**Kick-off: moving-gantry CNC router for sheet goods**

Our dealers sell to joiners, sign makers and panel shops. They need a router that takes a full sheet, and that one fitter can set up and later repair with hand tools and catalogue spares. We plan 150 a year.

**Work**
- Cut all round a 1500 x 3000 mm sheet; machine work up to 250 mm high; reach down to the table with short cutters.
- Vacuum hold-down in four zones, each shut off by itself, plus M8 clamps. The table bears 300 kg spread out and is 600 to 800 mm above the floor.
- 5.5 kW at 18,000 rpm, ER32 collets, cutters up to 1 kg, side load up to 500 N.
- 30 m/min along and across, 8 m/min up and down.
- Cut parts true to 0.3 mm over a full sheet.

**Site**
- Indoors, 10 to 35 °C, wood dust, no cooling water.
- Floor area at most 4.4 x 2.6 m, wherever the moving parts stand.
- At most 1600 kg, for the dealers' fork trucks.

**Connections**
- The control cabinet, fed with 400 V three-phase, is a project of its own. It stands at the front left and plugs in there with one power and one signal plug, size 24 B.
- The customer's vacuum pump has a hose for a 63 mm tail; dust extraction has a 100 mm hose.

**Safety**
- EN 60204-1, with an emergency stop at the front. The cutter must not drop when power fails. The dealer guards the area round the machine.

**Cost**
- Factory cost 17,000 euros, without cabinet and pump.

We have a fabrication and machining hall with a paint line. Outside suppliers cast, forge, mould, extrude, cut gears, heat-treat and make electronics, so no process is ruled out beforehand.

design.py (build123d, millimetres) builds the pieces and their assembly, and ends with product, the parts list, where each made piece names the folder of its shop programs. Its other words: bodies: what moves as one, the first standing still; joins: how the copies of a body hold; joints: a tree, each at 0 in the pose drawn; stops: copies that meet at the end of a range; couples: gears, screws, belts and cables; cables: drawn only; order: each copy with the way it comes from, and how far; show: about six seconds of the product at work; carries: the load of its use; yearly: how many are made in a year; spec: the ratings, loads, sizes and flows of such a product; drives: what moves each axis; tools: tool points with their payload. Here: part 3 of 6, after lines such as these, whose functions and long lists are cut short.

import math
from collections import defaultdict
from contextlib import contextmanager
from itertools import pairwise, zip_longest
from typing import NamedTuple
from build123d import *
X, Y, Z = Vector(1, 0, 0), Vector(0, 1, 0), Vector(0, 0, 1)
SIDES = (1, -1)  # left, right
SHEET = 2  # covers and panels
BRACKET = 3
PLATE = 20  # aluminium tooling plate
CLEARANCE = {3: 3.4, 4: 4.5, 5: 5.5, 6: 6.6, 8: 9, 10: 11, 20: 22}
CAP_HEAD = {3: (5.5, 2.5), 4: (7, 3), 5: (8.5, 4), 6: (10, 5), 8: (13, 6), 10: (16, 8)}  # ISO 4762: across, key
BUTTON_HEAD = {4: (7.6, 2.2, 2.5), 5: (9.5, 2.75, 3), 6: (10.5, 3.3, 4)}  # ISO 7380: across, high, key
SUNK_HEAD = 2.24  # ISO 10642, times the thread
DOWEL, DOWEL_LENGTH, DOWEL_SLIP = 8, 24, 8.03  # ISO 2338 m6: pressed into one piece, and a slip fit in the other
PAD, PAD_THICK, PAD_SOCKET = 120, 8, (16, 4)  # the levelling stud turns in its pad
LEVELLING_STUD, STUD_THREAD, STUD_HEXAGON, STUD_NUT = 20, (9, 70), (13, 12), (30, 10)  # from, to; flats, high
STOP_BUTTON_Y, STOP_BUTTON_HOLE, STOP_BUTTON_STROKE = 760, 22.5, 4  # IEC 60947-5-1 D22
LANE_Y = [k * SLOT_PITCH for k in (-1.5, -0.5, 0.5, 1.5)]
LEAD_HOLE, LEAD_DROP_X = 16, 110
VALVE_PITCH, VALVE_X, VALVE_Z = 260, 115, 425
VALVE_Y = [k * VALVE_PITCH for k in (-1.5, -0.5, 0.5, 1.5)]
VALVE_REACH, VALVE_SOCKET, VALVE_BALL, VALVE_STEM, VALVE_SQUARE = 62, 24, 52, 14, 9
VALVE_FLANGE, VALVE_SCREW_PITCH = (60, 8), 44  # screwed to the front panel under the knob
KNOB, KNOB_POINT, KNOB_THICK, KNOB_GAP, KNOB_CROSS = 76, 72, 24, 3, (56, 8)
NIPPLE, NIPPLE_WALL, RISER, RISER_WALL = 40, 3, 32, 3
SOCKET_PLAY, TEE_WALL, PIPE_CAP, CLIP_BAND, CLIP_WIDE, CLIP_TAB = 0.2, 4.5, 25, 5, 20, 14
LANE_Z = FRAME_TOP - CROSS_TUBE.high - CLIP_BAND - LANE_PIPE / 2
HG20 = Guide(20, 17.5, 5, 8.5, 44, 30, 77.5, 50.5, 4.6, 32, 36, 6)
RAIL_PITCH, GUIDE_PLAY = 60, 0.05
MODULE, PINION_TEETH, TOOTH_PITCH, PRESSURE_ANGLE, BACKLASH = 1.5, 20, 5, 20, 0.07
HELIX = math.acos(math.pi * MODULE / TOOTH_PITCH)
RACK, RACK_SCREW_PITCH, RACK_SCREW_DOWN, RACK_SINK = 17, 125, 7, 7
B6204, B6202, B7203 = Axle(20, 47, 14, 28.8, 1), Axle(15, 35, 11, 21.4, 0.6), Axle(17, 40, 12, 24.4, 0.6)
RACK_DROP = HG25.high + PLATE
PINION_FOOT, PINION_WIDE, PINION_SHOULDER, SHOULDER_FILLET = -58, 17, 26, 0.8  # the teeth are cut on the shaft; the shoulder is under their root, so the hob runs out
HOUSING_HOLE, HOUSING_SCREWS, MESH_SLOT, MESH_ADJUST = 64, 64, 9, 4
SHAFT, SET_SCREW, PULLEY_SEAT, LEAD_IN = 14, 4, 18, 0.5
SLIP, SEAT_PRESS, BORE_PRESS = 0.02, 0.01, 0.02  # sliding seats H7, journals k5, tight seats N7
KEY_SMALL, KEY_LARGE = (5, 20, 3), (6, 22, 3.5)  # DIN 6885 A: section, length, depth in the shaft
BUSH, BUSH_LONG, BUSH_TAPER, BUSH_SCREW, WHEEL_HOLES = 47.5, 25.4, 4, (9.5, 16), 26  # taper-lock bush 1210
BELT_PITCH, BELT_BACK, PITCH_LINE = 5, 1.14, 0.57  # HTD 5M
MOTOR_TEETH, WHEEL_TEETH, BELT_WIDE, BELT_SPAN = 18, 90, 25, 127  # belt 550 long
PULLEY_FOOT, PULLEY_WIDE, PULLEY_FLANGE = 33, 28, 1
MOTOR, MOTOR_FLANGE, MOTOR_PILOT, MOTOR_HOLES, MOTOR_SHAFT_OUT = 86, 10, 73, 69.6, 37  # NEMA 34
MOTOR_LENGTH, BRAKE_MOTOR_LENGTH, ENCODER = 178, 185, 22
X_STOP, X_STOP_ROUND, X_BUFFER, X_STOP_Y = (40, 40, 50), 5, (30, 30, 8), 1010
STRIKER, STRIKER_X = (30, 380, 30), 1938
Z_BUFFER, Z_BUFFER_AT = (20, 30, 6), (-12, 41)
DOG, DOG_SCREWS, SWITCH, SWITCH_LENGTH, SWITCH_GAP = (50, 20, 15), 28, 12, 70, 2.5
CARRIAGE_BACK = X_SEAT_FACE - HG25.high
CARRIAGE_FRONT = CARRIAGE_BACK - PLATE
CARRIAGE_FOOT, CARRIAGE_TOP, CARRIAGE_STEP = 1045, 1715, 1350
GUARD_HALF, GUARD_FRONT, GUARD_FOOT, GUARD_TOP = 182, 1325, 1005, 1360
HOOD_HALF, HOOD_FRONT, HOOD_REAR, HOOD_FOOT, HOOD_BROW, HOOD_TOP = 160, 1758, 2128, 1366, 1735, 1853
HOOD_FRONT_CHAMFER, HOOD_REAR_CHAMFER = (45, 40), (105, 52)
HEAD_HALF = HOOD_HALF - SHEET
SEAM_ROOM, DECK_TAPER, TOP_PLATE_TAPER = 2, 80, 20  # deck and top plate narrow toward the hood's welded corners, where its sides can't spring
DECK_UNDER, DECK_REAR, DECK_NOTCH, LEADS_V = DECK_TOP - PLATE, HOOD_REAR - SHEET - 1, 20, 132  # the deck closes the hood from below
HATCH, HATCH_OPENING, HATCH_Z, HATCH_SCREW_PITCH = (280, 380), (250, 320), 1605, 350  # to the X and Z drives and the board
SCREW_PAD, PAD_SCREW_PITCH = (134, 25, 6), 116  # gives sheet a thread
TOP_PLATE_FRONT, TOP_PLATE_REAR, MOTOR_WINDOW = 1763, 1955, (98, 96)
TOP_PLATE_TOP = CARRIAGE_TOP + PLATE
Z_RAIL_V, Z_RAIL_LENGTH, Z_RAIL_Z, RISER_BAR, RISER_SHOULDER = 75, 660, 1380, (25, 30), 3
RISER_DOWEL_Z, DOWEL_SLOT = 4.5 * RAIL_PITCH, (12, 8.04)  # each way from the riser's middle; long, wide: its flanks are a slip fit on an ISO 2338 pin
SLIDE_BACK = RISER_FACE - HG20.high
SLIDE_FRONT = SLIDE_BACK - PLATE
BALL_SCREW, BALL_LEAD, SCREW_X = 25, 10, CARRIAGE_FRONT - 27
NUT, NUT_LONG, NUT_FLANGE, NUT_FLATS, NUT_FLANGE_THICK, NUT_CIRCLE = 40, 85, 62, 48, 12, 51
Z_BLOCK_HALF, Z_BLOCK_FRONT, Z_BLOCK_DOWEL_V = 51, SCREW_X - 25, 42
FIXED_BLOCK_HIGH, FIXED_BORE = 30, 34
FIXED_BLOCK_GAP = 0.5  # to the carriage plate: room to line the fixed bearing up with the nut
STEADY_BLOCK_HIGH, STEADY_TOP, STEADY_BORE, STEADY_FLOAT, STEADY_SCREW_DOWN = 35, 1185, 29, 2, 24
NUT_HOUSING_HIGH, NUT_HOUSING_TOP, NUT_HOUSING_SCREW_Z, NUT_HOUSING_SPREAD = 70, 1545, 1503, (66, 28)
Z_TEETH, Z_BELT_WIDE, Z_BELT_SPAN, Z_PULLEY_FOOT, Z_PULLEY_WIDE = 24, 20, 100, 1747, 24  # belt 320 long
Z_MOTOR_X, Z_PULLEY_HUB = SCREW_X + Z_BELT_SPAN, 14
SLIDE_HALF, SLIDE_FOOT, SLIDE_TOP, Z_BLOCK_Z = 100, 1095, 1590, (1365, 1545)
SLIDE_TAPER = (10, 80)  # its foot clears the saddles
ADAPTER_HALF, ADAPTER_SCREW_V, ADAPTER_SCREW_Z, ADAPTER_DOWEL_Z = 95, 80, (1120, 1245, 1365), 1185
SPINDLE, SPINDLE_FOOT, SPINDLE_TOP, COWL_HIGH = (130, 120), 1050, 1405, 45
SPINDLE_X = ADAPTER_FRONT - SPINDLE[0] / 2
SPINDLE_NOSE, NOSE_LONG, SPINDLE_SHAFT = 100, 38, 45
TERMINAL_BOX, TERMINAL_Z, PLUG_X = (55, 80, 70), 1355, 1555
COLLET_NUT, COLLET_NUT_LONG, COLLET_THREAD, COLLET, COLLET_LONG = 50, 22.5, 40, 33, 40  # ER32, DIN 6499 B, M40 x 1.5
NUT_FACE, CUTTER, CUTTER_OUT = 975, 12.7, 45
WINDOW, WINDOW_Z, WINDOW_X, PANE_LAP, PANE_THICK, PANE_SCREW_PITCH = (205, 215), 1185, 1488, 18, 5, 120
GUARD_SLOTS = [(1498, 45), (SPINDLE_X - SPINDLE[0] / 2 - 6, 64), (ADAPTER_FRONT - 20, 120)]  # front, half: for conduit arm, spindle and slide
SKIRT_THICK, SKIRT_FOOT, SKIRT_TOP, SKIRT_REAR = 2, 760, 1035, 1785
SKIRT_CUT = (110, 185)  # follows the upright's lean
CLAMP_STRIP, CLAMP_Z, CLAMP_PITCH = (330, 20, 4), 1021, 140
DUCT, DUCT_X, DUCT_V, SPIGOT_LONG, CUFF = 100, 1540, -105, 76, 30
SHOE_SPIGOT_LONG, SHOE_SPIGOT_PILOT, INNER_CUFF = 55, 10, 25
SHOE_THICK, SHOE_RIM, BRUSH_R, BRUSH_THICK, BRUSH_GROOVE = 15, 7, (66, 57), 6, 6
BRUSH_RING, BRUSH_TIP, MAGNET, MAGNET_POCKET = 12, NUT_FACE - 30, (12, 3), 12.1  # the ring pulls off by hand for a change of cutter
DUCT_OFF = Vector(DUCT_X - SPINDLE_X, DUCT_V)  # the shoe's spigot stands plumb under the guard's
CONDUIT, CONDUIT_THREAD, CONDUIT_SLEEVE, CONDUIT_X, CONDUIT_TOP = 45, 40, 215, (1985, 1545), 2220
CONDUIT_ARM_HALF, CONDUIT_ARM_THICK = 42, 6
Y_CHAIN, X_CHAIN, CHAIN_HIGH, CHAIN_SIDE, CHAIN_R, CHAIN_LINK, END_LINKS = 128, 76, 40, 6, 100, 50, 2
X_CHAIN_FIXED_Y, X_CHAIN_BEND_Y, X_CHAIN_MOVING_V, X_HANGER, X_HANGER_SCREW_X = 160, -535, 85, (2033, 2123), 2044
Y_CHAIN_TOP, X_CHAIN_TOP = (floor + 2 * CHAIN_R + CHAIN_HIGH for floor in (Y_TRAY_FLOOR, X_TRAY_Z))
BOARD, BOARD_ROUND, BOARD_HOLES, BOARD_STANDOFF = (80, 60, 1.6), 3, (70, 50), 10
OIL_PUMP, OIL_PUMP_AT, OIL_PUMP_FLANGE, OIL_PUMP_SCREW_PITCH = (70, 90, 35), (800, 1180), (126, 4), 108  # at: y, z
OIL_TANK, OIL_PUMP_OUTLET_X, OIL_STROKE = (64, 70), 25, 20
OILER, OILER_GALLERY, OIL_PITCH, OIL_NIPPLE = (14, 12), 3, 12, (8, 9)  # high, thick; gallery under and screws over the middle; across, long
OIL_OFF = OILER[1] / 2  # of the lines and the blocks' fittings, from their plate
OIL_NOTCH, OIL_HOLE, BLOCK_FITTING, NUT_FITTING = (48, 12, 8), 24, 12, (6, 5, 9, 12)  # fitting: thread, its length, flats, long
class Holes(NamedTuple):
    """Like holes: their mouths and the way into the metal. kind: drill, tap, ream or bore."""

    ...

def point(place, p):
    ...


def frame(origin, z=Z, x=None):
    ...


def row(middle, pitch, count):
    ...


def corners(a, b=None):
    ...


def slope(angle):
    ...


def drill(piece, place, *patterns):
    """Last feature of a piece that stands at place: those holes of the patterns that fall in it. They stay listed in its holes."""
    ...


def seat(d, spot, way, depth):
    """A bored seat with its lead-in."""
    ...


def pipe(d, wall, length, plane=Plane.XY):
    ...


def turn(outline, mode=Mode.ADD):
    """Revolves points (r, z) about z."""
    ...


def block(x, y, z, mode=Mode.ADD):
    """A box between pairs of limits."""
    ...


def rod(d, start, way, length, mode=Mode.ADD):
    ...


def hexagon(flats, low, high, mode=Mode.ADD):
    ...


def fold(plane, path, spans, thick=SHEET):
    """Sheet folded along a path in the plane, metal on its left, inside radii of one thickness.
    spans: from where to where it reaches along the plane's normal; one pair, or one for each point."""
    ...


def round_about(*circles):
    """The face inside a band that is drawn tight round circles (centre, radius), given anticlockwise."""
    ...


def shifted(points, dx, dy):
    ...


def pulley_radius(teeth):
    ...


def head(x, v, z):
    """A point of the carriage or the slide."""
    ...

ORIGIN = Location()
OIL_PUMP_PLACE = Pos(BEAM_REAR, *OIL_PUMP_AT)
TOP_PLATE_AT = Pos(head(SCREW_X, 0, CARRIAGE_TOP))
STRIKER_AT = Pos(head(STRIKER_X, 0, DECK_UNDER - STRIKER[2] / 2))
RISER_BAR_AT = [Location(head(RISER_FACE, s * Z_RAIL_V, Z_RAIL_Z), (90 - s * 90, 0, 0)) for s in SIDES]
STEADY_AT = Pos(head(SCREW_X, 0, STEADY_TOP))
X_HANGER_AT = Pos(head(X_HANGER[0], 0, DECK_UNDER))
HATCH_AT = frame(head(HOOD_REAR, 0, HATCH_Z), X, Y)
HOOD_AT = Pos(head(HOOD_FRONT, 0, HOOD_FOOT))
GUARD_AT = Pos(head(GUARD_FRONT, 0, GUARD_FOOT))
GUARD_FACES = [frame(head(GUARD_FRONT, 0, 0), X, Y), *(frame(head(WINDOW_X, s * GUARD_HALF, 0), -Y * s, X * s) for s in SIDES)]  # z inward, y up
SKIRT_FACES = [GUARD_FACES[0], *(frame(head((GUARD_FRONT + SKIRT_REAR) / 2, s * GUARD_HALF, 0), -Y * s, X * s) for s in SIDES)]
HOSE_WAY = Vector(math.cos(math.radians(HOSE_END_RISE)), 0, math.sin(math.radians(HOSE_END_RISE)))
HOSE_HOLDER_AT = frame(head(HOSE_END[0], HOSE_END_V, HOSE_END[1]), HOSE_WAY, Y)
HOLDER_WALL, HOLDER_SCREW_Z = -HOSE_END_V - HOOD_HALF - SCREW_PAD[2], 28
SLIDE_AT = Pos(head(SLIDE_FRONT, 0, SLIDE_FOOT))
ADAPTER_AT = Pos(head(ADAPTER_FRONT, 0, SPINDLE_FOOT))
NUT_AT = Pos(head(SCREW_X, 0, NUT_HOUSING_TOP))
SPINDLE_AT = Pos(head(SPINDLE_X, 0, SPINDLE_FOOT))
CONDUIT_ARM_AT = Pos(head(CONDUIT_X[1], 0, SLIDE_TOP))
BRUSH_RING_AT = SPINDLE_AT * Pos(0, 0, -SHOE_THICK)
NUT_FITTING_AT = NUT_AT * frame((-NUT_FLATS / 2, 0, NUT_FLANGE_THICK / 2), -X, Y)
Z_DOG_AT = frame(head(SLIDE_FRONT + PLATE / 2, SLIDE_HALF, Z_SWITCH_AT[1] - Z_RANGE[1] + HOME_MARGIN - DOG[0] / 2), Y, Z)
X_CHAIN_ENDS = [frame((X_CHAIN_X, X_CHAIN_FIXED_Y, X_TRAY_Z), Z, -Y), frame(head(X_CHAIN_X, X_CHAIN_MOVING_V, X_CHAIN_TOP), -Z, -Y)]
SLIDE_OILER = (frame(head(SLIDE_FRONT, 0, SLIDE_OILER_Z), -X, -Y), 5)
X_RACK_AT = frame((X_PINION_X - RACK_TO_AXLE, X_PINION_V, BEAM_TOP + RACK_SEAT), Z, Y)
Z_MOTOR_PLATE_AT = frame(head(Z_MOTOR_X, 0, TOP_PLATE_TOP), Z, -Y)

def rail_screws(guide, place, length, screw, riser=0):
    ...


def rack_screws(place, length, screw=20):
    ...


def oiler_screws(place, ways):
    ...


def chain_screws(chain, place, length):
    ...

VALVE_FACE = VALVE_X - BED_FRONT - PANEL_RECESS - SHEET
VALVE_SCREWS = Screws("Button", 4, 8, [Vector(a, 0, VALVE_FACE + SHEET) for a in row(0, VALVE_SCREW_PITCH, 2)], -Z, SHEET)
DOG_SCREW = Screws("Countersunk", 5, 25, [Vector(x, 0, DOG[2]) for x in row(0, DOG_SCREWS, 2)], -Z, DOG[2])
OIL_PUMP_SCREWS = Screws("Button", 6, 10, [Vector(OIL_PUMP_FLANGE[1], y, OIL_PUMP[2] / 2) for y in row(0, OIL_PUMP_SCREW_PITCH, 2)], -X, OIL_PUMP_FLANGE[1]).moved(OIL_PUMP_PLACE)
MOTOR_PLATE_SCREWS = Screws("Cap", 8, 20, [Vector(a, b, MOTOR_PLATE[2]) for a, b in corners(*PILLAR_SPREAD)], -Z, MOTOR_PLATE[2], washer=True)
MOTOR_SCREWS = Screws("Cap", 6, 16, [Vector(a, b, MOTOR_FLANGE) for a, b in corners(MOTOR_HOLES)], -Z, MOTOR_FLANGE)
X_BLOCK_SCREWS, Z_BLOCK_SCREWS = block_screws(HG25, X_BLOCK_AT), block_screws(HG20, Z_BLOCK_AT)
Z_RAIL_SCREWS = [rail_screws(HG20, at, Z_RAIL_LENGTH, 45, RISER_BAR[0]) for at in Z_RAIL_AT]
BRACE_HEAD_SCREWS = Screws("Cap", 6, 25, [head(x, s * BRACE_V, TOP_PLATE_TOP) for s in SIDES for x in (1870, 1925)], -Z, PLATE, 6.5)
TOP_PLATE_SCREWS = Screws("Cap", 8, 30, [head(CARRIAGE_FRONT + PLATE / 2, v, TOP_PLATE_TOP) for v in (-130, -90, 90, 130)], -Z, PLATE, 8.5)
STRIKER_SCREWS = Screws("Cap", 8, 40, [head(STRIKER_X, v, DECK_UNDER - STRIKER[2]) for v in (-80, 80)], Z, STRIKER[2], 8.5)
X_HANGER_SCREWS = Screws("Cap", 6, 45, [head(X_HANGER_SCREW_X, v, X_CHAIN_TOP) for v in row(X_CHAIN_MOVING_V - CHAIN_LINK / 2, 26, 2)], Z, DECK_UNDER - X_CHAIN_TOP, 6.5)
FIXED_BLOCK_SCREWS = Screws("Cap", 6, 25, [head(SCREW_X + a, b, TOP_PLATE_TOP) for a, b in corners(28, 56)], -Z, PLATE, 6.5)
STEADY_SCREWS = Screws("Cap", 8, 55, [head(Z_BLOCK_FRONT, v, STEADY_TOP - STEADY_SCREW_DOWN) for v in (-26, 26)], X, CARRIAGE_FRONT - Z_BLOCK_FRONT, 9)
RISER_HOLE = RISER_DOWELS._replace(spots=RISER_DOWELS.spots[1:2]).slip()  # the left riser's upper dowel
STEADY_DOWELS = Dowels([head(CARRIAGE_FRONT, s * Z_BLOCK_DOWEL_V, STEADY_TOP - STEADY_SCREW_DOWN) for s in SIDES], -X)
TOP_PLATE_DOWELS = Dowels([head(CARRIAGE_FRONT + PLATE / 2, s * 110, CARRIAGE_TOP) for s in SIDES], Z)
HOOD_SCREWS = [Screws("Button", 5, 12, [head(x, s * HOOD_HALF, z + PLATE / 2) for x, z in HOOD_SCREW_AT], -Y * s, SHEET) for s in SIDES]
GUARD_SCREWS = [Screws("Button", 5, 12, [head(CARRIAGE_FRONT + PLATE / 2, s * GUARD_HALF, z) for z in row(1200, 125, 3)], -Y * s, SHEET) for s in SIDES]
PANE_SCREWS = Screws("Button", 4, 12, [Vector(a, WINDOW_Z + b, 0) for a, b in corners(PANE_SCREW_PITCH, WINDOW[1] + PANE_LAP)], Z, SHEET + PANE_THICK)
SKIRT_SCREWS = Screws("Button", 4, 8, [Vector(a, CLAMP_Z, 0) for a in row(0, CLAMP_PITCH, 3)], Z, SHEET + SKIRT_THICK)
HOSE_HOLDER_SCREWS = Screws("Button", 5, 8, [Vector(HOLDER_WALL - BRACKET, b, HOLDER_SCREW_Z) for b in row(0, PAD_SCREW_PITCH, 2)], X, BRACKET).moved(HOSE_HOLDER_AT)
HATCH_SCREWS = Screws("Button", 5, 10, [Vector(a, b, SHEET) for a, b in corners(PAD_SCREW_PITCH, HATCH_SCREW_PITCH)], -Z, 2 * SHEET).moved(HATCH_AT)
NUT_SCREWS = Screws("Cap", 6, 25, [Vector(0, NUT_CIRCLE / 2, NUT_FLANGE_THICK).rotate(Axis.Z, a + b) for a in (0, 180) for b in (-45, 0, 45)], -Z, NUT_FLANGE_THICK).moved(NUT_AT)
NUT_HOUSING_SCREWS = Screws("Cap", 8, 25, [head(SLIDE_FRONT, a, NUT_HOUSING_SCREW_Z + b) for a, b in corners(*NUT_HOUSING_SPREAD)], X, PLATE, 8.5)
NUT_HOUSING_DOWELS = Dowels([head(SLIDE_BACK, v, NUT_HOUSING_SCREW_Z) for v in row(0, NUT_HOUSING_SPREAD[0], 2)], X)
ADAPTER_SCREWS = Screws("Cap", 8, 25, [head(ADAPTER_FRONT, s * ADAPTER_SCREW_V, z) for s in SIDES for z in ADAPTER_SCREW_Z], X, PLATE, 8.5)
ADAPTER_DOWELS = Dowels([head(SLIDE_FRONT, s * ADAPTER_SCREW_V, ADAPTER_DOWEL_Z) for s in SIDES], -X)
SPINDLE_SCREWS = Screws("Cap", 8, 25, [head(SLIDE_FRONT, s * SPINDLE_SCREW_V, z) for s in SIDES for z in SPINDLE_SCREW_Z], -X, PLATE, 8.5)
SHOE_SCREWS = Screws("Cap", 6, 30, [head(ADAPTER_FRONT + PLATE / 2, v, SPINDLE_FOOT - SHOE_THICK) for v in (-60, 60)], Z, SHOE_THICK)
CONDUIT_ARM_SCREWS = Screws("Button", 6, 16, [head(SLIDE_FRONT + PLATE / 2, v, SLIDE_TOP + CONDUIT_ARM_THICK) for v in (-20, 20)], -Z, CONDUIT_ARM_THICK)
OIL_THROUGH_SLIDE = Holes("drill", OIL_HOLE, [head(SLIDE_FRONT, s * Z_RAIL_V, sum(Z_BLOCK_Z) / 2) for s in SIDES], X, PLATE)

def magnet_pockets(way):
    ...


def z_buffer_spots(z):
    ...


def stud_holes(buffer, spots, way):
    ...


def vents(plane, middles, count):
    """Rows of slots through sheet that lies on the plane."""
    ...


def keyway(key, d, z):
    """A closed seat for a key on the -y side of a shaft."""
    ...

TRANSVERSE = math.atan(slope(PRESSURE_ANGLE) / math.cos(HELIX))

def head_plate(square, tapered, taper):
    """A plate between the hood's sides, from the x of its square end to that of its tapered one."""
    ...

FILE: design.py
def make_top_plate():
    """The left dowel places it by a reamed hole; the right one, in a slot, only sets its line."""
    with BuildPart() as piece:
        head_plate(TOP_PLATE_REAR - SCREW_X, TOP_PLATE_FRONT - SCREW_X, TOP_PLATE_TAPER)
        with BuildSketch():
            with Locations(point(TOP_PLATE_AT.inverse(), TOP_PLATE_DOWELS.spots[1])):
                SlotOverall(*DOWEL_SLOT, rotation=90)
        extrude(amount=PLATE, mode=Mode.SUBTRACT)
        chamfer(piece.faces().sort_by(Axis.Z)[0].inner_wires()[0].edges(), LEAD_IN)
        with BuildSketch():
            with Locations((Z_BELT_SPAN, 0)):
                RectangleRounded(*MOTOR_WINDOW, 8)
        extrude(amount=PLATE, mode=Mode.SUBTRACT)
        drill(piece, TOP_PLATE_AT, Holes("drill", FIXED_BORE, [head(SCREW_X, 0, TOP_PLATE_TOP)], -Z, PLATE), TOP_PLATE_SCREWS.clear(), BRACE_HEAD_SCREWS.clear(),
              FIXED_BLOCK_SCREWS.clear(), MOTOR_PLATE_SCREWS.moved(Z_MOTOR_PLATE_AT).tapped(PLATE), *(screws.tapped() for screws in HOOD_SCREWS),
              TOP_PLATE_DOWELS._replace(spots=TOP_PLATE_DOWELS.spots[:1]).slip(PLATE))
    return piece.part


def make_striker():
    with BuildPart() as piece:
        Box(*STRIKER)
        ends = [stud_holes(X_BUFFER, [point(STRIKER_AT, (0, s * STRIKER[1] / 2, 0))], -Y * s) for s in SIDES]
        drill(piece, STRIKER_AT, STRIKER_SCREWS.clear(), *ends)
    return piece.part


def make_rail_riser():
    """The rail lies against its shoulder. One dowel places it by a reamed hole; the other, in a slot, only sets its line."""
    long = row(0, Z_RAIL_LENGTH, 2)
    with BuildPart() as piece:
        block((0, RISER_BAR[0]), row(0, RISER_BAR[1], 2), long)
        block((-RISER_SHOULDER, 0), (HG20.rail_wide / 2, RISER_BAR[1] / 2), long)
        with BuildSketch(Plane.YZ.offset(RISER_BAR[0])):
            with Locations((0, -RISER_DOWEL_Z)):
                SlotOverall(*DOWEL_SLOT, rotation=90)
        extrude(amount=-RISER_HOLE.depth, mode=Mode.SUBTRACT)
        chamfer(piece.faces().sort_by(Axis.X)[-1].inner_wires()[0].edges(), LEAD_IN)
        drill(piece, RISER_BAR_AT[0], Z_RAIL_SCREWS[0].clear(HG20.rail_high), RISER_HOLE)
    return piece.part


def screw_block(high, gap=0):
    """Hangs from z = 0 between the rail risers, about the ball screw's axis."""
    block((Z_BLOCK_FRONT - SCREW_X, CARRIAGE_FRONT - gap - SCREW_X), (-Z_BLOCK_HALF, Z_BLOCK_HALF), (-high, 0))


def make_fixed_bearing_block():
    """It shifts under the top plate within the play of its four screws, which are tightened with the nut run up to it."""
    top = TOP_PLATE_AT.position
    with BuildPart() as piece:
        screw_block(FIXED_BLOCK_HIGH, FIXED_BLOCK_GAP)
        drill(piece, TOP_PLATE_AT, Holes("drill", FIXED_BORE, [top], -Z, FIXED_BLOCK_HIGH), seat(B7203.outside - BORE_PRESS, top, -Z, 2 * B7203.wide), FIXED_BLOCK_SCREWS.tapped(),
              stud_holes(Z_BUFFER, z_buffer_spots(CARRIAGE_TOP - FIXED_BLOCK_HIGH), Z))
    return piece.part


def make_steady_block():
    """Its bearing floats, so that the screw can grow."""
    top = STEADY_AT.position
    with BuildPart() as piece:
        screw_block(STEADY_BLOCK_HIGH)
        drill(piece, STEADY_AT, Holes("drill", STEADY_BORE, [top], -Z, STEADY_BLOCK_HIGH), seat(B6202.outside + SLIP, top, -Z, B6202.wide + STEADY_FLOAT), STEADY_SCREWS.clear(),
              STEADY_DOWELS.slip(), stud_holes(Z_BUFFER, z_buffer_spots(STEADY_TOP), -Z))
    return piece.part


def make_x_chain_hanger():
    with BuildPart() as piece:
        block((0, X_HANGER[1] - X_HANGER[0]), (X_CHAIN_MOVING_V - CHAIN_LINK, X_CHAIN_MOVING_V), (X_CHAIN_TOP - DECK_UNDER, 0))
        drill(piece, X_HANGER_AT, X_HANGER_SCREWS.clear(), chain_screws(X_CHAIN, X_CHAIN_ENDS[1], 12).tapped())
    return piece.part


HOOD_OUTLINE = shifted([(HOOD_REAR, HOOD_FOOT), (HOOD_REAR, HOOD_TOP - HOOD_REAR_CHAMFER[1]), (HOOD_REAR - HOOD_REAR_CHAMFER[0], HOOD_TOP),
                        (HOOD_FRONT + HOOD_FRONT_CHAMFER[0], HOOD_TOP), (HOOD_FRONT, HOOD_TOP - HOOD_FRONT_CHAMFER[1]), (HOOD_FRONT, HOOD_BROW)], HOOD_FRONT, HOOD_FOOT)


def make_hood():
    with BuildPart() as piece:
        fold(Plane.XZ, HOOD_OUTLINE, (-HEAD_HALF, HEAD_HALF))
        with BuildSketch(Plane.YZ.offset(HOOD_REAR - HOOD_FRONT)):
            with Locations((0, HATCH_Z - HOOD_FOOT)):
                RectangleRounded(*HATCH_OPENING, 10)
        extrude(amount=-SHEET, mode=Mode.SUBTRACT)
        drill(piece, HOOD_AT, Holes("drill", CONDUIT_THREAD + 0.5, [head(CONDUIT_X[0], 0, HOOD_TOP)], -Z, SHEET), HATCH_SCREWS.clear(SHEET))
    return piece.part


def make_hatch():
    with BuildPart() as piece:
        with BuildSketch():
            RectangleRounded(*HATCH, 8)
        extrude(amount=SHEET)
        vents(Plane.XY, [(0, z) for z in row(0, 220, 2)], 13)
        drill(piece, HATCH_AT, HATCH_SCREWS.clear(0, SHEET))
    return piece.part


def make_screw_pad():
    with BuildPart() as piece:
        Box(*SCREW_PAD, align=(Align.CENTER, Align.CENTER, Align.MIN))
        drill(piece, ORIGIN, Holes("tap", HATCH_SCREWS.m, [X * x for x in row(0, PAD_SCREW_PITCH, 2)], Z, SCREW_PAD[2]))
    return piece.part


def make_hood_side():
    with BuildPart() as piece:
        with BuildSketch(Plane.XZ) as outline:
            Polygon(*HOOD_OUTLINE[:-1], (0, 0), align=None)
            fillet([v for v in outline.vertices() if v.Y > 1], 2 * SHEET)
            with Locations((STRIKER_X - HOOD_FRONT, 0)):
                Rectangle(STRIKER[0] + 4, 2 * (DECK_UNDER - HOOD_FOOT + 1), mode=Mode.SUBTRACT)
            with Locations((X_RACK_AT.position.X + RACK / 2 - HOOD_FRONT, 0)):
                Rectangle(RACK + 10, 2 * (X_RACK_AT.position.Z + RACK + 3 - HOOD_FOOT), mode=Mode.SUBTRACT)
        extrude(amount=SHEET / 2, both=True)
        drill(piece, HOOD_AT * Pos(0, HOOD_HALF - SHEET / 2, 0), HOOD_SCREWS[0].clear())
    return piece.part


def window(plane, middle):
    with BuildSketch(plane) as opening:
        with Locations((middle, WINDOW_Z - GUARD_FOOT)):
            RectangleRounded(*WINDOW, 8)
    extrude(opening.sketch, amount=SHEET, both=True, mode=Mode.SUBTRACT)


def make_guard():
    """Front and top."""
    high, half = GUARD_TOP - GUARD_FOOT, GUARD_HALF - SHEET
    with BuildPart() as piece:
        fold(Plane.XZ, [(CARRIAGE_FRONT - GUARD_FRONT - 2, high), (0, high), (0, 0)], (-half, half))
        window(Plane.YZ, 0)
        with BuildSketch(Plane.XY.offset(high)):
            for front, wide in GUARD_SLOTS:
                with Locations((front - GUARD_FRONT, 0)):
                    RectangleRounded(400, 2 * wide, 6, align=(Align.MIN, Align.CENTER))
        extrude(amount=-SHEET, mode=Mode.SUBTRACT)
        drill(piece, GUARD_AT, Holes("drill", DUCT + 0.4, [head(DUCT_X, DUCT_V, GUARD_TOP)], -Z, SHEET), PANE_SCREWS.moved(GUARD_FACES[0]).clear(0, SHEET),
              SKIRT_SCREWS.moved(SKIRT_FACES[0]).clear(0, SHEET))
    return piece.part


def make_guard_side():
    high, long = GUARD_TOP - GUARD_FOOT, CARRIAGE_BACK - GUARD_FRONT
    with BuildPart() as piece:
        with BuildSketch(Plane.XZ) as outline:
            Polygon((0, 0), (long - 16, 0), (long, 28), (long, high), (0, high), align=None)
            fillet(outline.vertices().group_by(Axis.Y)[-1].sort_by(Axis.X)[0], 2 * SHEET)
        extrude(amount=SHEET / 2, both=True)
        window(Plane.XZ, WINDOW_X - GUARD_FRONT)
        drill(piece, GUARD_AT * Pos(0, GUARD_HALF - SHEET / 2, 0), GUARD_SCREWS[0].clear(), PANE_SCREWS.moved(GUARD_FACES[1]).clear(0, SHEET),
              SKIRT_SCREWS.moved(SKIRT_FACES[1]).clear(0, SHEET))
    return piece.part


def make_window_pane():
    with BuildPart() as piece:
        with BuildSketch():
            RectangleRounded(WINDOW[0] + 2 * PANE_LAP, WINDOW[1] + 2 * PANE_LAP, 6)
        extrude(amount=PANE_THICK)
        drill(piece, Pos(0, WINDOW_Z, SHEET), PANE_SCREWS.clear(SHEET)._replace(d=5))
    return piece.part


def skirt(outline):
    """Hangs from its row of screws."""
    with BuildPart() as piece:
        with BuildSketch():
            Polygon(*shifted(outline, 0, CLAMP_Z), align=None)
        extrude(amount=SKIRT_THICK / 2, both=True)
        drill(piece, Pos(0, CLAMP_Z, SHEET + SKIRT_THICK / 2), SKIRT_SCREWS.clear(SHEET))
    return piece.part


def make_front_skirt():
    half = GUARD_HALF - SHEET - SKIRT_THICK - 1
    return skirt([(-half, SKIRT_FOOT), (half, SKIRT_FOOT), (half, SKIRT_TOP), (-half, SKIRT_TOP)])


def make_side_skirt():
    half = (SKIRT_REAR - GUARD_FRONT) / 2 - 3
    return skirt([(-half, SKIRT_FOOT), (half - SKIRT_CUT[0], SKIRT_FOOT), (half, SKIRT_FOOT + SKIRT_CUT[1]), (half, SKIRT_TOP), (-half, SKIRT_TOP)])


def make_clamp_strip():
    with BuildPart() as piece:
        with BuildSketch():
            RectangleRounded(*CLAMP_STRIP[:2], 3)
        extrude(amount=CLAMP_STRIP[2])
        drill(piece, Pos(0, CLAMP_Z, SHEET + SKIRT_THICK), SKIRT_SCREWS.tapped(CLAMP_STRIP[2]))
    return piece.part


def make_spigot():
    with BuildPart() as piece:
        pipe(DUCT, SHEET, SPIGOT_LONG, Plane.XY.offset(-SPIGOT_LONG / 2))
    return piece.part


def make_shoe_spigot():
    with BuildPart() as piece:
        pipe(DUCT, SHEET, SHOE_SPIGOT_LONG)
    return piece.part


def make_hose_holder():
    with BuildPart() as piece:
        fold(Plane.XZ, [(-62, 0), (HOLDER_WALL, 0), (HOLDER_WALL, 42)], (-SCREW_PAD[0] / 2, SCREW_PAD[0] / 2), BRACKET)
        drill(piece, HOSE_HOLDER_AT, Holes("drill", DUCT + 0.4, [HOSE_HOLDER_AT.position], HOSE_WAY, BRACKET), HOSE_HOLDER_SCREWS.clear())
    return piece.part


# ---------------------------------------------------------------- Slide


def make_slide_plate():
    half = [(SLIDE_HALF - SLIDE_TAPER[0], 0), (SLIDE_HALF, SLIDE_TAPER[1]), (SLIDE_HALF, SLIDE_TOP - SLIDE_FOOT)]
    with BuildPart() as piece:
        with BuildSketch(Plane.YZ):
            Polygon(*half, *((-v, z) for v, z in reversed(half)), align=None)
        extrude(amount=PLATE)
        to_the_nut = Holes("drill", LEAD_HOLE, [head(SLIDE_FRONT, 0, NUT_FITTING_AT.position.Z)], X, PLATE)
        drill(piece, SLIDE_AT, Z_BLOCK_SCREWS.clear(), NUT_HOUSING_SCREWS.clear(), ADAPTER_SCREWS.tapped(PLATE), ADAPTER_DOWELS.tight(PLATE), NUT_HOUSING_DOWELS.tight(PLATE),
              CONDUIT_ARM_SCREWS.tapped(), DOG_SCREW.moved(Z_DOG_AT).tapped(), oiler_screws(*SLIDE_OILER).tapped(), OIL_THROUGH_SLIDE, to_the_nut)
    return piece.part


def make_nut_housing():
    with BuildPart() as piece:
        block((SLIDE_BACK - SCREW_X, NUT_FLATS / 2), (-Z_BLOCK_HALF, Z_BLOCK_HALF), (-NUT_HOUSING_HIGH, 0))
        drill(piece, NUT_AT, seat(NUT + 2 * SLIP, NUT_AT.position, -Z, NUT_HOUSING_HIGH)._replace(through=True), NUT_SCREWS.tapped(), NUT_HOUSING_SCREWS.tapped(),
              NUT_HOUSING_DOWELS.slip())
    return piece.part


def make_spindle_plate():
    with BuildPart() as piece:
        block((0, PLATE), (-ADAPTER_HALF, ADAPTER_HALF), (0, SPINDLE_TOP - SPINDLE_FOOT))
        drill(piece, ADAPTER_AT, ADAPTER_SCREWS.clear(), SPINDLE_SCREWS.clear(), ADAPTER_DOWELS.slip(PLATE), SHOE_SCREWS.tapped())
    return piece.part


def make_conduit_arm():
    rear = SLIDE_BACK - CONDUIT_X[1] - 3
    with BuildPart() as piece:
        extrude(round_about(((0, 0), CONDUIT_ARM_HALF), ((rear, 3 - CONDUIT_ARM_HALF), 3), ((rear, CONDUIT_ARM_HALF - 3), 3)), amount=CONDUIT_ARM_THICK, dir=Z)
        drill(piece, CONDUIT_ARM_AT, CONDUIT_ARM_SCREWS.clear(), Holes("drill", CONDUIT_THREAD + 0.5, [CONDUIT_ARM_AT.position], Z, CONDUIT_ARM_THICK))
    return piece.part


def brush_line(out=0):
    return round_about(((0, 0), BRUSH_R[0] + out), (DUCT_OFF, BRUSH_R[1] + out))


def brush_band(wide):
    return Face(brush_line(wide / 2).outer_wire(), [brush_line(-wide / 2).outer_wire()])


def shoe_openings(way, depth, duct):
    """For the spindle's nose and the spigot, from the face between shoe and brush ring."""
    middle = BRUSH_RING_AT.position
    return Holes("drill", SPINDLE_NOSE + 1, [middle], way, depth), Holes("drill", duct, [middle + DUCT_OFF], way, depth)


def make_dust_shoe():
    """Its top lies under the spindle's body."""
    rear = SLIDE_FRONT - SPINDLE_X - 8
    with BuildPart() as piece:
        outline = round_about(((0, 0), BRUSH_R[0] + SHOE_RIM), (DUCT_OFF, BRUSH_R[1] + SHOE_RIM), ((rear, -BRUSH_R[0]), 8), ((rear, BRUSH_R[0]), 8))
        extrude(outline, amount=SHOE_THICK, dir=-Z)
        drill(piece, SPINDLE_AT, *shoe_openings(Z, SHOE_THICK, DUCT + 0.3), SHOE_SCREWS.clear(), magnet_pockets(Z))
    return piece.part


def make_brush_ring():
    """It hangs under the shoe by magnets; the spindle's nose and the spigot's end locate it."""
    with BuildPart() as piece:
        extrude(brush_line(SHOE_RIM), amount=BRUSH_RING, dir=-Z)
        extrude(brush_band(BRUSH_THICK).moved(Pos(0, 0, -BRUSH_RING)), amount=BRUSH_GROOVE, dir=Z, mode=Mode.SUBTRACT)
        drill(piece, BRUSH_RING_AT, *shoe_openings(-Z, BRUSH_RING, DUCT + 1), magnet_pockets(-Z))
    return piece.part


def make_junction_board():
    with BuildPart() as piece:
        with BuildSketch():
            RectangleRounded(*BOARD[:2], BOARD_ROUND)
            with Locations(corners(*BOARD_HOLES)):
                Circle(1.6, mode=Mode.SUBTRACT)
        extrude(amount=BOARD[2])
    return piece.part


# ---------------------------------------------------------------- Bought parts


def shank(m, length):
    return [(0, -length), (m / 2 - 0.5, -length), (m / 2, 0.5 - length)]


def make_screw(kind, m, length):
    with BuildPart() as piece:
        if kind == "Cap":
            head_d, key = CAP_HEAD[m]
            turn([*shank(m, length), (m / 2, 0), (head_d / 2, 0), (head_d / 2, 0.9 * m), (head_d / 2 - 0.1 * m, m), (0, m)])
            hexagon(key, 0.45 * m, m, Mode.SUBTRACT)
        elif kind == "Button":
            head_d, high, key = BUTTON_HEAD[m]
            turn([*shank(m, length), (m / 2, 0), (head_d / 2, 0), (head_d / 2, 0.15 * high), (0.4 * head_d, 0.65 * high), (0.26 * head_d, high), (0, high)])
            hexagon(key, 0.4 * high, high, Mode.SUBTRACT)
        elif kind == "Countersunk":
            top = round(SUNK_HEAD * m, 1) / 2
            turn([*shank(m, length), (m / 2, m / 2 - top), (top, 0), (0, 0)])
            hexagon(BUTTON_HEAD[m][2], -0.44 * m, 0, Mode.SUBTRACT)
        elif kind == "Pan":
            turn([*shank(m, length), (m / 2, 0), (2.8, 0), (2.8, 1.1), (1.6, 2.4), (0, 2.4)])
            for a, b in ((3, 0.7), (0.7, 3)):
                block((-a / 2, a / 2), (-b / 2, b / 2), (1, 2.4), Mode.SUBTRACT)
        else:
            turn([*shank(m, length), (m / 2, 0), (0, 0)])
            hexagon(m / 2, -0.45 * m, 0, Mode.SUBTRACT)
    return piece.part


def make_nut(m, flats, high):
    with BuildPart() as piece:
        hexagon(flats, 0, high)
        rod(m, (0, 0, 0), Z, high, Mode.SUBTRACT)
    return piece.part


def make_ring(bore, outside, high):
    with BuildPart() as piece:
        pipe(outside, (outside - bore) / 2, high)
    return piece.part


def make_inner_ring(bearing):
    inside, out, wide, c = bearing.bore / 2, bearing.inner_ring / 2, bearing.wide, bearing.corner
    with BuildPart() as piece:
        turn([(inside, c), (inside + c, 0), (out, 0), (out, wide), (inside + c, wide), (inside, wide - c)])
    return piece.part


def make_outer_ring(bearing):
    inside, out, wide = bearing.inner_ring / 2 + 0.25, bearing.outside / 2, bearing.wide
    with BuildPart() as piece:
        turn([(inside, 0), (out - 0.3, 0), (out, 0.3), (out, wide - 0.3), (out - 0.3, wide), (inside, wide)])
    return piece.part


def make_dowel():
    r = (DOWEL + SEAT_PRESS) / 2
    with BuildPart() as piece:
        turn([(0, 0), (r - 0.8, 0), (r, 0.8), (r, DOWEL_LENGTH - 0.8), (r - 0.8, DOWEL_LENGTH), (0, DOWEL_LENGTH)])
    return piece.part


def make_key(key):
    """Lies along z and rises toward -y."""
    with BuildPart() as piece:
        with BuildSketch(Plane.XZ):
            SlotOverall(key[1], key[0], rotation=90)
        extrude(amount=key[0])
    return piece.part


def make_pillar(m, flats, high, stud):
    with BuildPart() as piece:
        hexagon(flats, 0, high)
        rod(m, (0, 0, 0), -Z, stud)
        rod(m, (0, 0, high), -Z, 2 * m + 1, Mode.SUBTRACT)
    return piece.part


def make_buffer(buffer):
    d, long, m = buffer
    with BuildPart() as piece:
        turn([*shank(m, 1.5 * m), (m / 2, 0), (d / 2, 0), (d / 2, long - 2), (d / 2 - 2, long), (0, long)])
    return piece.part


def make_levelling_foot():
    with BuildPart() as piece:
        rod(PAD, (0, 0, 0), Z, PAD_THICK)
        rod(PAD_SOCKET[0] + 0.2, (0, 0, PAD_THICK), -Z, PAD_SOCKET[1], Mode.SUBTRACT)
    return piece.part


def make_levelling_stud():
    (low, high), tip, r = STUD_THREAD, PAD_THICK - PAD_SOCKET[1], PAD_SOCKET[0] / 2
    with BuildPart() as piece:
        turn([(0, tip), (r - 3, tip), (r, tip + 2), (r, low), (LEVELLING_STUD / 2, low), (LEVELLING_STUD / 2, high - 1), (LEVELLING_STUD / 2 - 1, high), (0, high)])
        hexagon(STUD_HEXAGON[0], high, high + STUD_HEXAGON[1])
    return piece.part


def rail_outline(guide, play=0):
    w, h, foot = guide.rail_wide / 2 + play, guide.rail_high, -play
    half = [(w, foot), (w, 0.2 * h + play), (w - 3, 0.2 * h + 3 + play), (w - 3, 0.7 * h - 3 - play), (w, 0.7 * h - play), (w, h - 2 + play), (w - 2, h + play)]
    return half + [(-y, z) for y, z in reversed(half)]


def make_rail(guide, length):
    with BuildPart() as piece:
        with BuildSketch(Plane.YZ):
            Polygon(*rail_outline(guide), align=None)
        extrude(amount=length / 2, both=True)
        drill(piece, ORIGIN, rail_screws(guide, ORIGIN, length, 0).clear())
    return piece.part


def block_threads(guide):
    return [Vector(a, b, guide.high) for a, b in corners(guide.along, guide.across)]


def make_block(guide):
    """With its end wipers, and a push-in oil fitting toward +x."""
    with BuildPart() as piece:
        block((-guide.body / 2, guide.body / 2), (-guide.wide / 2, guide.wide / 2), (guide.gap, guide.high))
        block((-guide.long / 2, guide.long / 2), (1 - guide.wide / 2, guide.wide / 2 - 1), (guide.gap, guide.high - 1))
        rod(6, (guide.long / 2, 0, guide.high - OIL_OFF), X, BLOCK_FITTING)
        with BuildSketch(Plane.YZ):
            Polygon(*rail_outline(guide, GUIDE_PLAY), align=None)
        extrude(amount=guide.long, both=True, mode=Mode.SUBTRACT)
        for spot in block_threads(guide):
            rod(guide.screw, spot, -Z, guide.thread, Mode.SUBTRACT)
    return piece.part


def make_oil_distributor(ways):
    """Its back lies on z = 0. It has a metering outlet for each point, toward -y, and a port at each end; a port that isn't used is plugged."""
    half = (ways + 2) * OIL_PITCH / 2
    with BuildPart() as piece:
        block((-half, half), row(0, OILER[0], 2), (0, OILER[1]))
        for e in SIDES:
            rod(OIL_NIPPLE[0] - 1, (e * half, -OILER_GALLERY, OIL_OFF), X * e, OIL_NIPPLE[1])
        for x in row(0, OIL_PITCH, ways):
            rod(OIL_NIPPLE[0], (x, -OILER[0] / 2, OIL_OFF), -Y, OIL_NIPPLE[1])
        drill(piece, ORIGIN, oiler_screws(ORIGIN, ways).clear())
    return piece.part


def make_oil_fitting():
    m, thread, flats, long = NUT_FITTING
    with BuildPart() as piece:
        turn([*shank(m, thread), (m / 2, 0), (0, 0)])
        hexagon(flats, 0, long / 2)
        rod(OIL_NIPPLE[0], (0, 0, long / 2), Z, long / 2)
    return piece.part

PLUNGER_AT = frame((OIL_PUMP[0] / 2, OIL_PUMP[1] / 2 - 2 * OIL_STROKE, OIL_PUMP[2] / 2), Y, X)


def make_oil_pump():
    """Its back lies on x = 0, and its three outlets point down."""
    deep, wide, high = OIL_PUMP
    with BuildPart() as piece:
        block((0, deep), row(0, wide, 2), (0, high))
        block((0, OIL_PUMP_FLANGE[1]), row(0, OIL_PUMP_FLANGE[0], 2), (0, high))
        rod(OIL_TANK[0], (deep / 2, 0, high), Z, OIL_TANK[1])
        rod(30, (deep / 2, 0, high + OIL_TANK[1]), Z, 10)  # filler cap
        for y in row(0, OIL_PITCH, 3):
            rod(OIL_NIPPLE[0], (OIL_PUMP_OUTLET_X, y, 0), -Z, OIL_NIPPLE[1])
        rod(16.1, PLUNGER_AT.position, Y, 10 + OIL_STROKE, Mode.SUBTRACT)
        rod(8.1, PLUNGER_AT.position, Y, wide, Mode.SUBTRACT)
        drill(piece, OIL_PUMP_PLACE, OIL_PUMP_SCREWS.clear())
    return piece.part


def make_oil_pump_plunger():
    with BuildPart() as piece:
        turn([(0, 0), (8, 0), (8, 10), (4, 10), (4, 65), (13, 70), (13, 78), (9, 82), (0, 82)])
    return piece.part


def make_rack(length):
    """Its back lies on y = 0; the ends follow the teeth, as those of lengths that are butted."""
    lean, start = math.tan(HELIX), (PINION_FOOT + RACK_DROP) * math.tan(HELIX)
    gap = TOOTH_PITCH / 4 + BACKLASH / 2
    root, tip = gap - 1.25 * MODULE * math.tan(TRANSVERSE), gap + MODULE * math.tan(TRANSVERSE)
    floor = 2.25 * MODULE - RACK
    tooth = [(root, floor), (tip, -RACK), (TOOTH_PITCH - tip, -RACK), (TOOTH_PITCH - root, floor)]
    teeth = [(k * TOOTH_PITCH + x - length / 2, y) for k in range(length // TOOTH_PITCH) for x, y in tooth]
    outline = [(teeth[0][0], 0), *teeth, (teeth[-1][0], 0)]
    with BuildPart() as piece:
        add(Solid.extrude(Face(Wire.make_polygon(shifted(outline, start, 0))), Vector(RACK * lean, 0, RACK)))
        drill(piece, ORIGIN, rack_screws(ORIGIN, length).clear())
    return piece.part


def hub_bore(d, key, low, high):
    """Bore with its keyway toward -y."""
    turn([(0, low), (d / 2 + LEAD_IN, low), (d / 2, low + LEAD_IN), (d / 2, high - LEAD_IN), (d / 2 + LEAD_IN, high), (0, high)], Mode.SUBTRACT)
    block((-key[0] / 2, key[0] / 2), (key[2] - key[0] - d / 2 - 0.3, 0), (low, high), Mode.SUBTRACT)


def toothed_wheel(teeth, wide):
    """HTD 5M, with one flange, at the top."""
    r, step = pulley_radius(teeth), 360 / teeth
    mouth, edges = math.degrees(1.5 / r), []
    for k in range(teeth):
        at = lambda radius, turned: (X * radius).rotate(Axis.Z, k * step + turned)
        edges += [Edge.make_three_point_arc(at(r, -mouth), at(r - 2.1, 0), at(r, mouth)), Edge.make_three_point_arc(at(r, mouth), at(r, step / 2), at(r, step - mouth))]
    extrude(Face(Wire(edges)), amount=wide, dir=Z)
    rod(2 * r + 6, (0, 0, wide), Z, PULLEY_FLANGE)


def make_pulley(teeth, wide, hub=0):
    """The set screw is in the hub, if it has one."""
    with BuildPart() as piece:
        toothed_wheel(teeth, wide)
        if hub:
            rod(SHAFT + 12, (0, 0, wide), Z, hub)
        hub_bore(SHAFT, KEY_SMALL, 0, wide + (hub or PULLEY_FLANGE))
        rod(SET_SCREW, (0, 0, wide + hub / 2 if hub else wide / 2), X, pulley_radius(teeth) + 1, Mode.SUBTRACT)
    return piece.part


def bush_cone(long, mode):
    """With its two screws, which lie half in the bush and half in the pulley, and draw it shut on the shaft."""
    turn([(0, 0), (BUSH / 2, 0), (BUSH / 2 - long * slope(BUSH_TAPER), long), (0, long)], mode)
    for s in SIDES:
        rod(BUSH_SCREW[0], (s * BUSH / 2, 0, 0), Z, BUSH_SCREW[1], mode)


def make_large_pulley():
    high = PULLEY_WIDE + PULLEY_FLANGE
    with BuildPart() as piece:
        toothed_wheel(WHEEL_TEETH, PULLEY_WIDE)
        bush_cone(high, Mode.SUBTRACT)
        for a, b in corners(HOUSING_SCREWS):  # a key reaches the housing's bolts through these
            rod(WHEEL_HOLES, (a, b, 0), Z, high, Mode.SUBTRACT)
    return piece.part


def make_taper_bush():
    with BuildPart() as piece:
        bush_cone(BUSH_LONG, Mode.ADD)
        hub_bore(PULLEY_SEAT, KEY_LARGE, 0, BUSH_LONG)
        block((-0.75, 0.75), (0, BUSH), (0, BUSH_LONG), Mode.SUBTRACT)
        with BuildSketch():
            with Locations([(s * BUSH / 2, 0) for s in SIDES]):
                RegularPolygon(2.5, 6, major_radius=False)
        extrude(amount=5, mode=Mode.SUBTRACT)
    return piece.part


def make_belt(first, second, span, wide):
    """From the origin toward +y."""
    inner, outer = (round_about(((0, 0), pulley_radius(first) + t), ((0, span), pulley_radius(second) + t)).outer_wire() for t in (0, BELT_BACK))
    with BuildPart() as piece:
        extrude(Face(outer, [inner]), amount=wide, dir=Z)
    return piece.part


MOTOR_LEADS, MOTOR_PLUG = (-11, 11), 46


def make_motor(length):
    """Its flange lies on z = 0; the plugs on the encoder cap point to -y."""
    with BuildPart() as piece:
        with BuildSketch():
            RectangleRounded(MOTOR, MOTOR, 5)
            with Locations(corners(MOTOR_HOLES)):
                Circle(CLEARANCE[MOTOR_SCREWS.m] / 2, mode=Mode.SUBTRACT)
        extrude(amount=MOTOR_FLANGE)
        with BuildSketch(Plane.XY.offset(MOTOR_FLANGE)):
            Rectangle(MOTOR, MOTOR)
            with Locations(corners(MOTOR)):
                RectangleRounded(32, 32, 6, mode=Mode.SUBTRACT)
        extrude(amount=length - MOTOR_FLANGE - ENCODER)
        with BuildSketch(Plane.XY.offset(length - ENCODER)):
            RectangleRounded(54, 64, 8)
        extrude(amount=ENCODER)
        rod(MOTOR_PILOT, (0, 0, 0), -Z, 1.6)
        for x in MOTOR_LEADS:
            rod(15, (x, -MOTOR_PLUG, length - ENCODER / 2), Y, 15)
        rod(SHAFT + 0.1, (0, 0, -1.6), Z, 102, Mode.SUBTRACT)
    return piece.part


MOTOR_KEY_Z = 12 - MOTOR_SHAFT_OUT


def make_motor_shaft():
    with BuildPart() as piece:
        turn([*shank(SHAFT, MOTOR_SHAFT_OUT), (SHAFT / 2, 100), (0, 100)])
        keyway(KEY_SMALL, SHAFT, MOTOR_KEY_Z)
    return piece.part


SCREW_THREAD = (TOP_PLATE_TOP - 2, TOP_PLATE_TOP + 7)
SCREW_KEY_Z = Z_PULLEY_FOOT + Z_PULLEY_WIDE / 2


def make_ball_screw():
    """With machined ends: the lower bearing is pressed on, the upper pair slides on and is clamped. z = 0 is the underside of the top plate."""
    r, low, high, end = BALL_SCREW / 2, STEADY_TOP, CARRIAGE_TOP - 2 * B7203.wide, Z_PULLEY_FOOT + Z_PULLEY_WIDE + Z_PULLEY_HUB
    tracks = [(r - d, z + dz) for z in range(low + 15, high - 15, BALL_LEAD) for d, dz in ((0, 0), (2, 2), (2, 3), (0, 5))]
    foot, lower, upper = low - B6202.wide, (B6202.bore + SEAT_PRESS) / 2, (B7203.bore - SEAT_PRESS) / 2
    outline = [(0, foot), (lower - LEAD_IN, foot), (lower, foot + LEAD_IN), (lower, low), (10, low), (10, low + 10), (r, low + 10), *tracks, (r, high - 10), (11, high - 10),
               (11, high), (upper, high), (upper, CARRIAGE_TOP), (B7203.bore / 2, CARRIAGE_TOP + 1), (B7203.bore / 2, SCREW_THREAD[1]), (SHAFT / 2, SCREW_THREAD[1]),
               (SHAFT / 2, end - LEAD_IN), (SHAFT / 2 - LEAD_IN, end), (0, end)]
    with BuildPart() as piece:
        turn(shifted(outline, 0, CARRIAGE_TOP))
        keyway(KEY_SMALL, SHAFT, SCREW_KEY_Z - CARRIAGE_TOP)
    return piece.part


def make_ball_nut():
    with BuildPart() as piece:
        with BuildSketch():
            Circle(NUT_FLANGE / 2)
            Rectangle(NUT_FLATS, NUT_FLANGE, mode=Mode.INTERSECT)
        extrude(amount=NUT_FLANGE_THICK)
        rod(NUT, (0, 0, 0), -Z, NUT_LONG - NUT_FLANGE_THICK)
        rod(BALL_SCREW + 0.1, (0, 0, NUT_FLANGE_THICK), -Z, NUT_LONG, Mode.SUBTRACT)
        rod(NUT_FITTING[0], point(NUT_AT.inverse(), NUT_FITTING_AT.position), X, NUT_FITTING[1] + 2, Mode.SUBTRACT)
        drill(piece, NUT_AT, NUT_SCREWS.clear())
    return piece.part


def make_shaft_nut(size):
    m, face, out, high = size
    with BuildPart() as piece:
        turn([(m / 2, 0), (face / 2, 0), (out / 2, (out - face) / 2 * slope(30)), (out / 2, high), (m / 2, high)])
        with PolarLocations(out / 2, 4):
            Box(4, 4, 2 * high, mode=Mode.SUBTRACT)
    return piece.part


SPINDLE_HIGH = SPINDLE_TOP - SPINDLE_FOOT
SHAFT_FACE = NUT_FACE + 11 - SPINDLE_FOOT
COLLET_TAIL = NUT_FACE + 0.5 + COLLET_LONG - SPINDLE_FOOT
COLLET_TAPER = [(16, SHAFT_FACE), (16 - (COLLET_TAIL - SHAFT_FACE) * slope(8), COLLET_TAIL)]
COLLET_CONE = [(13, NUT_FACE + 0.5 - SPINDLE_FOOT), (COLLET / 2, NUT_FACE + 6.5 - SPINDLE_FOOT)]


def spindle_threads():
    return [point(SPINDLE_AT.inverse(), p) for p in SPINDLE_SCREWS.tapped().spots]


def make_spindle_body():
    with BuildPart() as piece:
        with BuildSketch() as section:
            Rectangle(*SPINDLE)
            chamfer(section.vertices(), 8)
            with Locations([(x, s * SPINDLE[1] / 2) for x in row(0, 14, 7) for s in SIDES]):
                Rectangle(6, 6, mode=Mode.SUBTRACT)
        extrude(amount=SPINDLE_HIGH)
        rod(SPINDLE_NOSE, (0, 0, 0), -Z, NOSE_LONG)
        rod(SPINDLE_SHAFT + 0.1, (0, 0, -NOSE_LONG), Z, SPINDLE_HIGH + 0.2, Mode.SUBTRACT)
        for spot in spindle_threads():
            rod(SPINDLE_SCREWS.m, spot, -X, 18, Mode.SUBTRACT)
    return piece.part


PLUG_AT = Vector(PLUG_X - SPINDLE_X, 0, TERMINAL_Z + TERMINAL_BOX[2] / 2 - SPINDLE_FOOT)


def make_spindle_cowl():
    """The fan's cowl with the terminal box."""
    front, top = -SPINDLE[0] / 2, SPINDLE_HIGH + COWL_HIGH
    with BuildPart() as piece:
        with BuildSketch(Plane.XY.offset(SPINDLE_HIGH)):
            RectangleRounded(*SPINDLE, 14)
        extrude(amount=COWL_HIGH)
        chamfer(piece.edges().group_by(Axis.Z)[-1], 6)
        block((front - TERMINAL_BOX[0], front), (-TERMINAL_BOX[1] / 2, TERMINAL_BOX[1] / 2), (PLUG_AT.Z - TERMINAL_BOX[2], PLUG_AT.Z))
        block((front - 12, front + 6), (-30, 30), (SPINDLE_HIGH, SPINDLE_HIGH + 12))
        block((front - 12, front), (-30, 30), (PLUG_AT.Z, SPINDLE_HIGH))
        for d in (100, 76, 52):  # air inlet
            turn([(d / 2 - 7, top - 10), (d / 2, top - 10), (d / 2, top), (d / 2 - 7, top)], Mode.SUBTRACT)
        rod(24, PLUG_AT, -Z, 12, Mode.SUBTRACT)
    return piece.part


def make_spindle_plug():
    with BuildPart() as piece:
        turn([*shank(24, 10), (12, 0), (16, 0), (16, 16), (13, 18), (13, 40), (9, 55), (0, 55)])
    return piece.part


def make_spindle_shaft():
    collar, top = NUT_FACE + 28 - SPINDLE_FOOT, SPINDLE_HIGH - NOSE_LONG
    with BuildPart() as piece:
        turn([(0, COLLET_TAIL + 25), (9, COLLET_TAIL + 25), (9, COLLET_TAIL + 2), (COLLET_TAPER[1][0], COLLET_TAIL + 2), *reversed(COLLET_TAPER), (COLLET_THREAD / 2, SHAFT_FACE),
              (COLLET_THREAD / 2, collar), (SPINDLE_SHAFT / 2, collar), (SPINDLE_SHAFT / 2, top), (0, top)])
        for s in SIDES:  # spanner flats
            block((s * 20.5, s * 30), (-30, 30), (collar, collar + 8), Mode.SUBTRACT)
    return piece.part


def make_collet():
    (_, face), (_, rim) = COLLET_CONE
    with BuildPart() as piece:
        turn([(CUTTER / 2, face), *COLLET_CONE, (COLLET / 2, rim + 1.5), (14.5, rim + 1.5), (14.5, SHAFT_FACE), *COLLET_TAPER, (CUTTER / 2, COLLET_TAIL)])
        for a, b in ((20, 0.4), (0.4, 20)):
            block((-a, a), (-b, b), (face, COLLET_TAIL - 5), Mode.SUBTRACT)
    return piece.part


def make_collet_nut():
    face, r = NUT_FACE - SPINDLE_FOOT, COLLET_NUT / 2
    with BuildPart() as piece:
        turn([(COLLET_CONE[0][0], face), (r - 4, face), (r, face + 4), (r, face + COLLET_NUT_LONG), (COLLET_THREAD / 2, face + COLLET_NUT_LONG), (COLLET_THREAD / 2, face + 8),
              (COLLET / 2, face + 8), *reversed(COLLET_CONE)])
        with Locations((0, 0, face)):
            with PolarLocations(r, 6):
                Box(5, 6, 2 * 14, mode=Mode.SUBTRACT)
    return piece.part


def make_router_cutter():
    """Two straight flutes, right-handed; the tip is at z = 0."""
    with BuildPart() as piece:
        rod(CUTTER, (0, 0, 0), Z, CUTTER_OUT + COLLET_LONG - 4)
        with BuildSketch():
            for angle in (0, 180):
                Polygon((1.5, -2), (-4, -8), (8, -8), (8, 0), (1.5, 0), align=None, rotation=angle)
        extrude(amount=CUTTER_OUT - 10, mode=Mode.SUBTRACT)
    return piece.part


def make_switch():
    with BuildPart() as piece:
        turn([(0, 0), (SWITCH / 2 - 0.5, 0), (SWITCH / 2, 0.5), (SWITCH / 2, SWITCH_LENGTH - 6), (4, SWITCH_LENGTH - 6), (4, SWITCH_LENGTH), (0, SWITCH_LENGTH)])
    return piece.part


def make_stop_button_body():
    with BuildPart() as piece:
        turn([(0, -42), (9, -42), (11, -30), (11, 0), (15, 0), (15, 7), (13, 10), (5.05, 10), (5.05, 0), (7.05, 0), (7.05, -3 - STOP_BUTTON_STROKE), (0, -3 - STOP_BUTTON_STROKE)])
    return piece.part


def make_stop_button():
    with BuildPart() as piece:
        turn([(0, -3), (7, -3), (7, 0), (5, 0), (5, 16), (20, 16), (20, 23), (17, 27), (9, 30), (0, 31)])
    return piece.part


VALVE_PEG = (4, 11, 38, 44)  # stop: wide, reach, from, to
VALVE_STEM_END = VALVE_FACE + SHEET + KNOB_GAP


def make_valve_body():
    """An angle valve: the stem toward +z, the inlet toward -z, the outlet toward -y."""
    wide, reach, low, high = VALVE_PEG
    flange, neck = VALVE_FLANGE[0] / 2, VALVE_FACE - VALVE_FLANGE[1]
    with BuildPart() as piece:
        turn([(0, -VALVE_REACH), (26, -VALVE_REACH), (26, -36), (33, -28), (33, 28), (16, 34), (16, neck), (flange, neck), (flange, VALVE_FACE), (0, VALVE_FACE)])
        rod(52, (0, 0, 0), -Y, VALVE_REACH)
        Sphere(VALVE_BALL / 2 + 0.05, rotation=(0, 0, 135), mode=Mode.SUBTRACT)
        for way in (-Y, -Z):
            rod(30, (0, 0, 0), way, VALVE_REACH, Mode.SUBTRACT)
            rod(NIPPLE + SOCKET_PLAY, way * VALVE_REACH, -way, VALVE_SOCKET, Mode.SUBTRACT)
        rod(VALVE_STEM + 0.1, (0, 0, 0), Z, VALVE_FACE, Mode.SUBTRACT)
        with BuildSketch(Plane.XY.offset(low - 0.1)):
            Circle(reach + 1)
            with Locations((-wide / 2, wide / 2)):
                Rectangle(20, 20, align=(Align.MIN, Align.MAX), mode=Mode.INTERSECT)
        extrude(amount=high - low + 0.2, mode=Mode.SUBTRACT)
        drill(piece, ORIGIN, VALVE_SCREWS.tapped(VALVE_FLANGE[1]))
    return piece.part


def make_valve_ball():
    wide, reach, low, high = VALVE_PEG
    with BuildPart() as piece:
        Sphere(VALVE_BALL / 2, rotation=(0, 0, 135))
        rod(VALVE_STEM, (0, 0, 0), Z, VALVE_STEM_END)
        block(*[(-VALVE_SQUARE / 2, VALVE_SQUARE / 2)] * 2, (VALVE_STEM_END, VALVE_STEM_END + 12))
        block((-wide / 2, wide / 2), (-reach, 0), (low, high))
        rod(30, (0, 0, 16), -Z, VALVE_BALL, Mode.SUBTRACT)
        rod(28, (0, 0, 0), -Y, VALVE_BALL, Mode.SUBTRACT)
        rod(5, (0, 0, VALVE_STEM_END + 12), -Z, 14, Mode.SUBTRACT)
    return piece.part


def make_valve_knob():
    """A pointer with a cross sunk in its face; its back is at z = 0."""
    with BuildPart() as piece:
        extrude(round_about(((0, 0), KNOB / 2), ((0, 6 - KNOB_POINT), 6)), amount=KNOB_THICK, dir=Z)
        fillet(piece.edges().group_by(Axis.Z)[-1], 5)
        with BuildSketch(Plane.XY.offset(KNOB_THICK)):
            Circle(10)
            for angle in (0, 90):
                SlotOverall(*KNOB_CROSS, rotation=angle)
        extrude(amount=-8, mode=Mode.SUBTRACT)
        block(*[(-VALVE_SQUARE / 2 - 0.1, VALVE_SQUARE / 2 + 0.1)] * 2, (0, 12), Mode.SUBTRACT)
        rod(CLEARANCE[5], (0, 0, 0), Z, KNOB_THICK, Mode.SUBTRACT)
    return piece.part


LINK_START = VALVE_X + VALVE_REACH - VALVE_SOCKET


def link_offset(k):
    return Vector(0, LANE_Y[k] - VALVE_Y[k], LANE_Z - VALVE_Z)
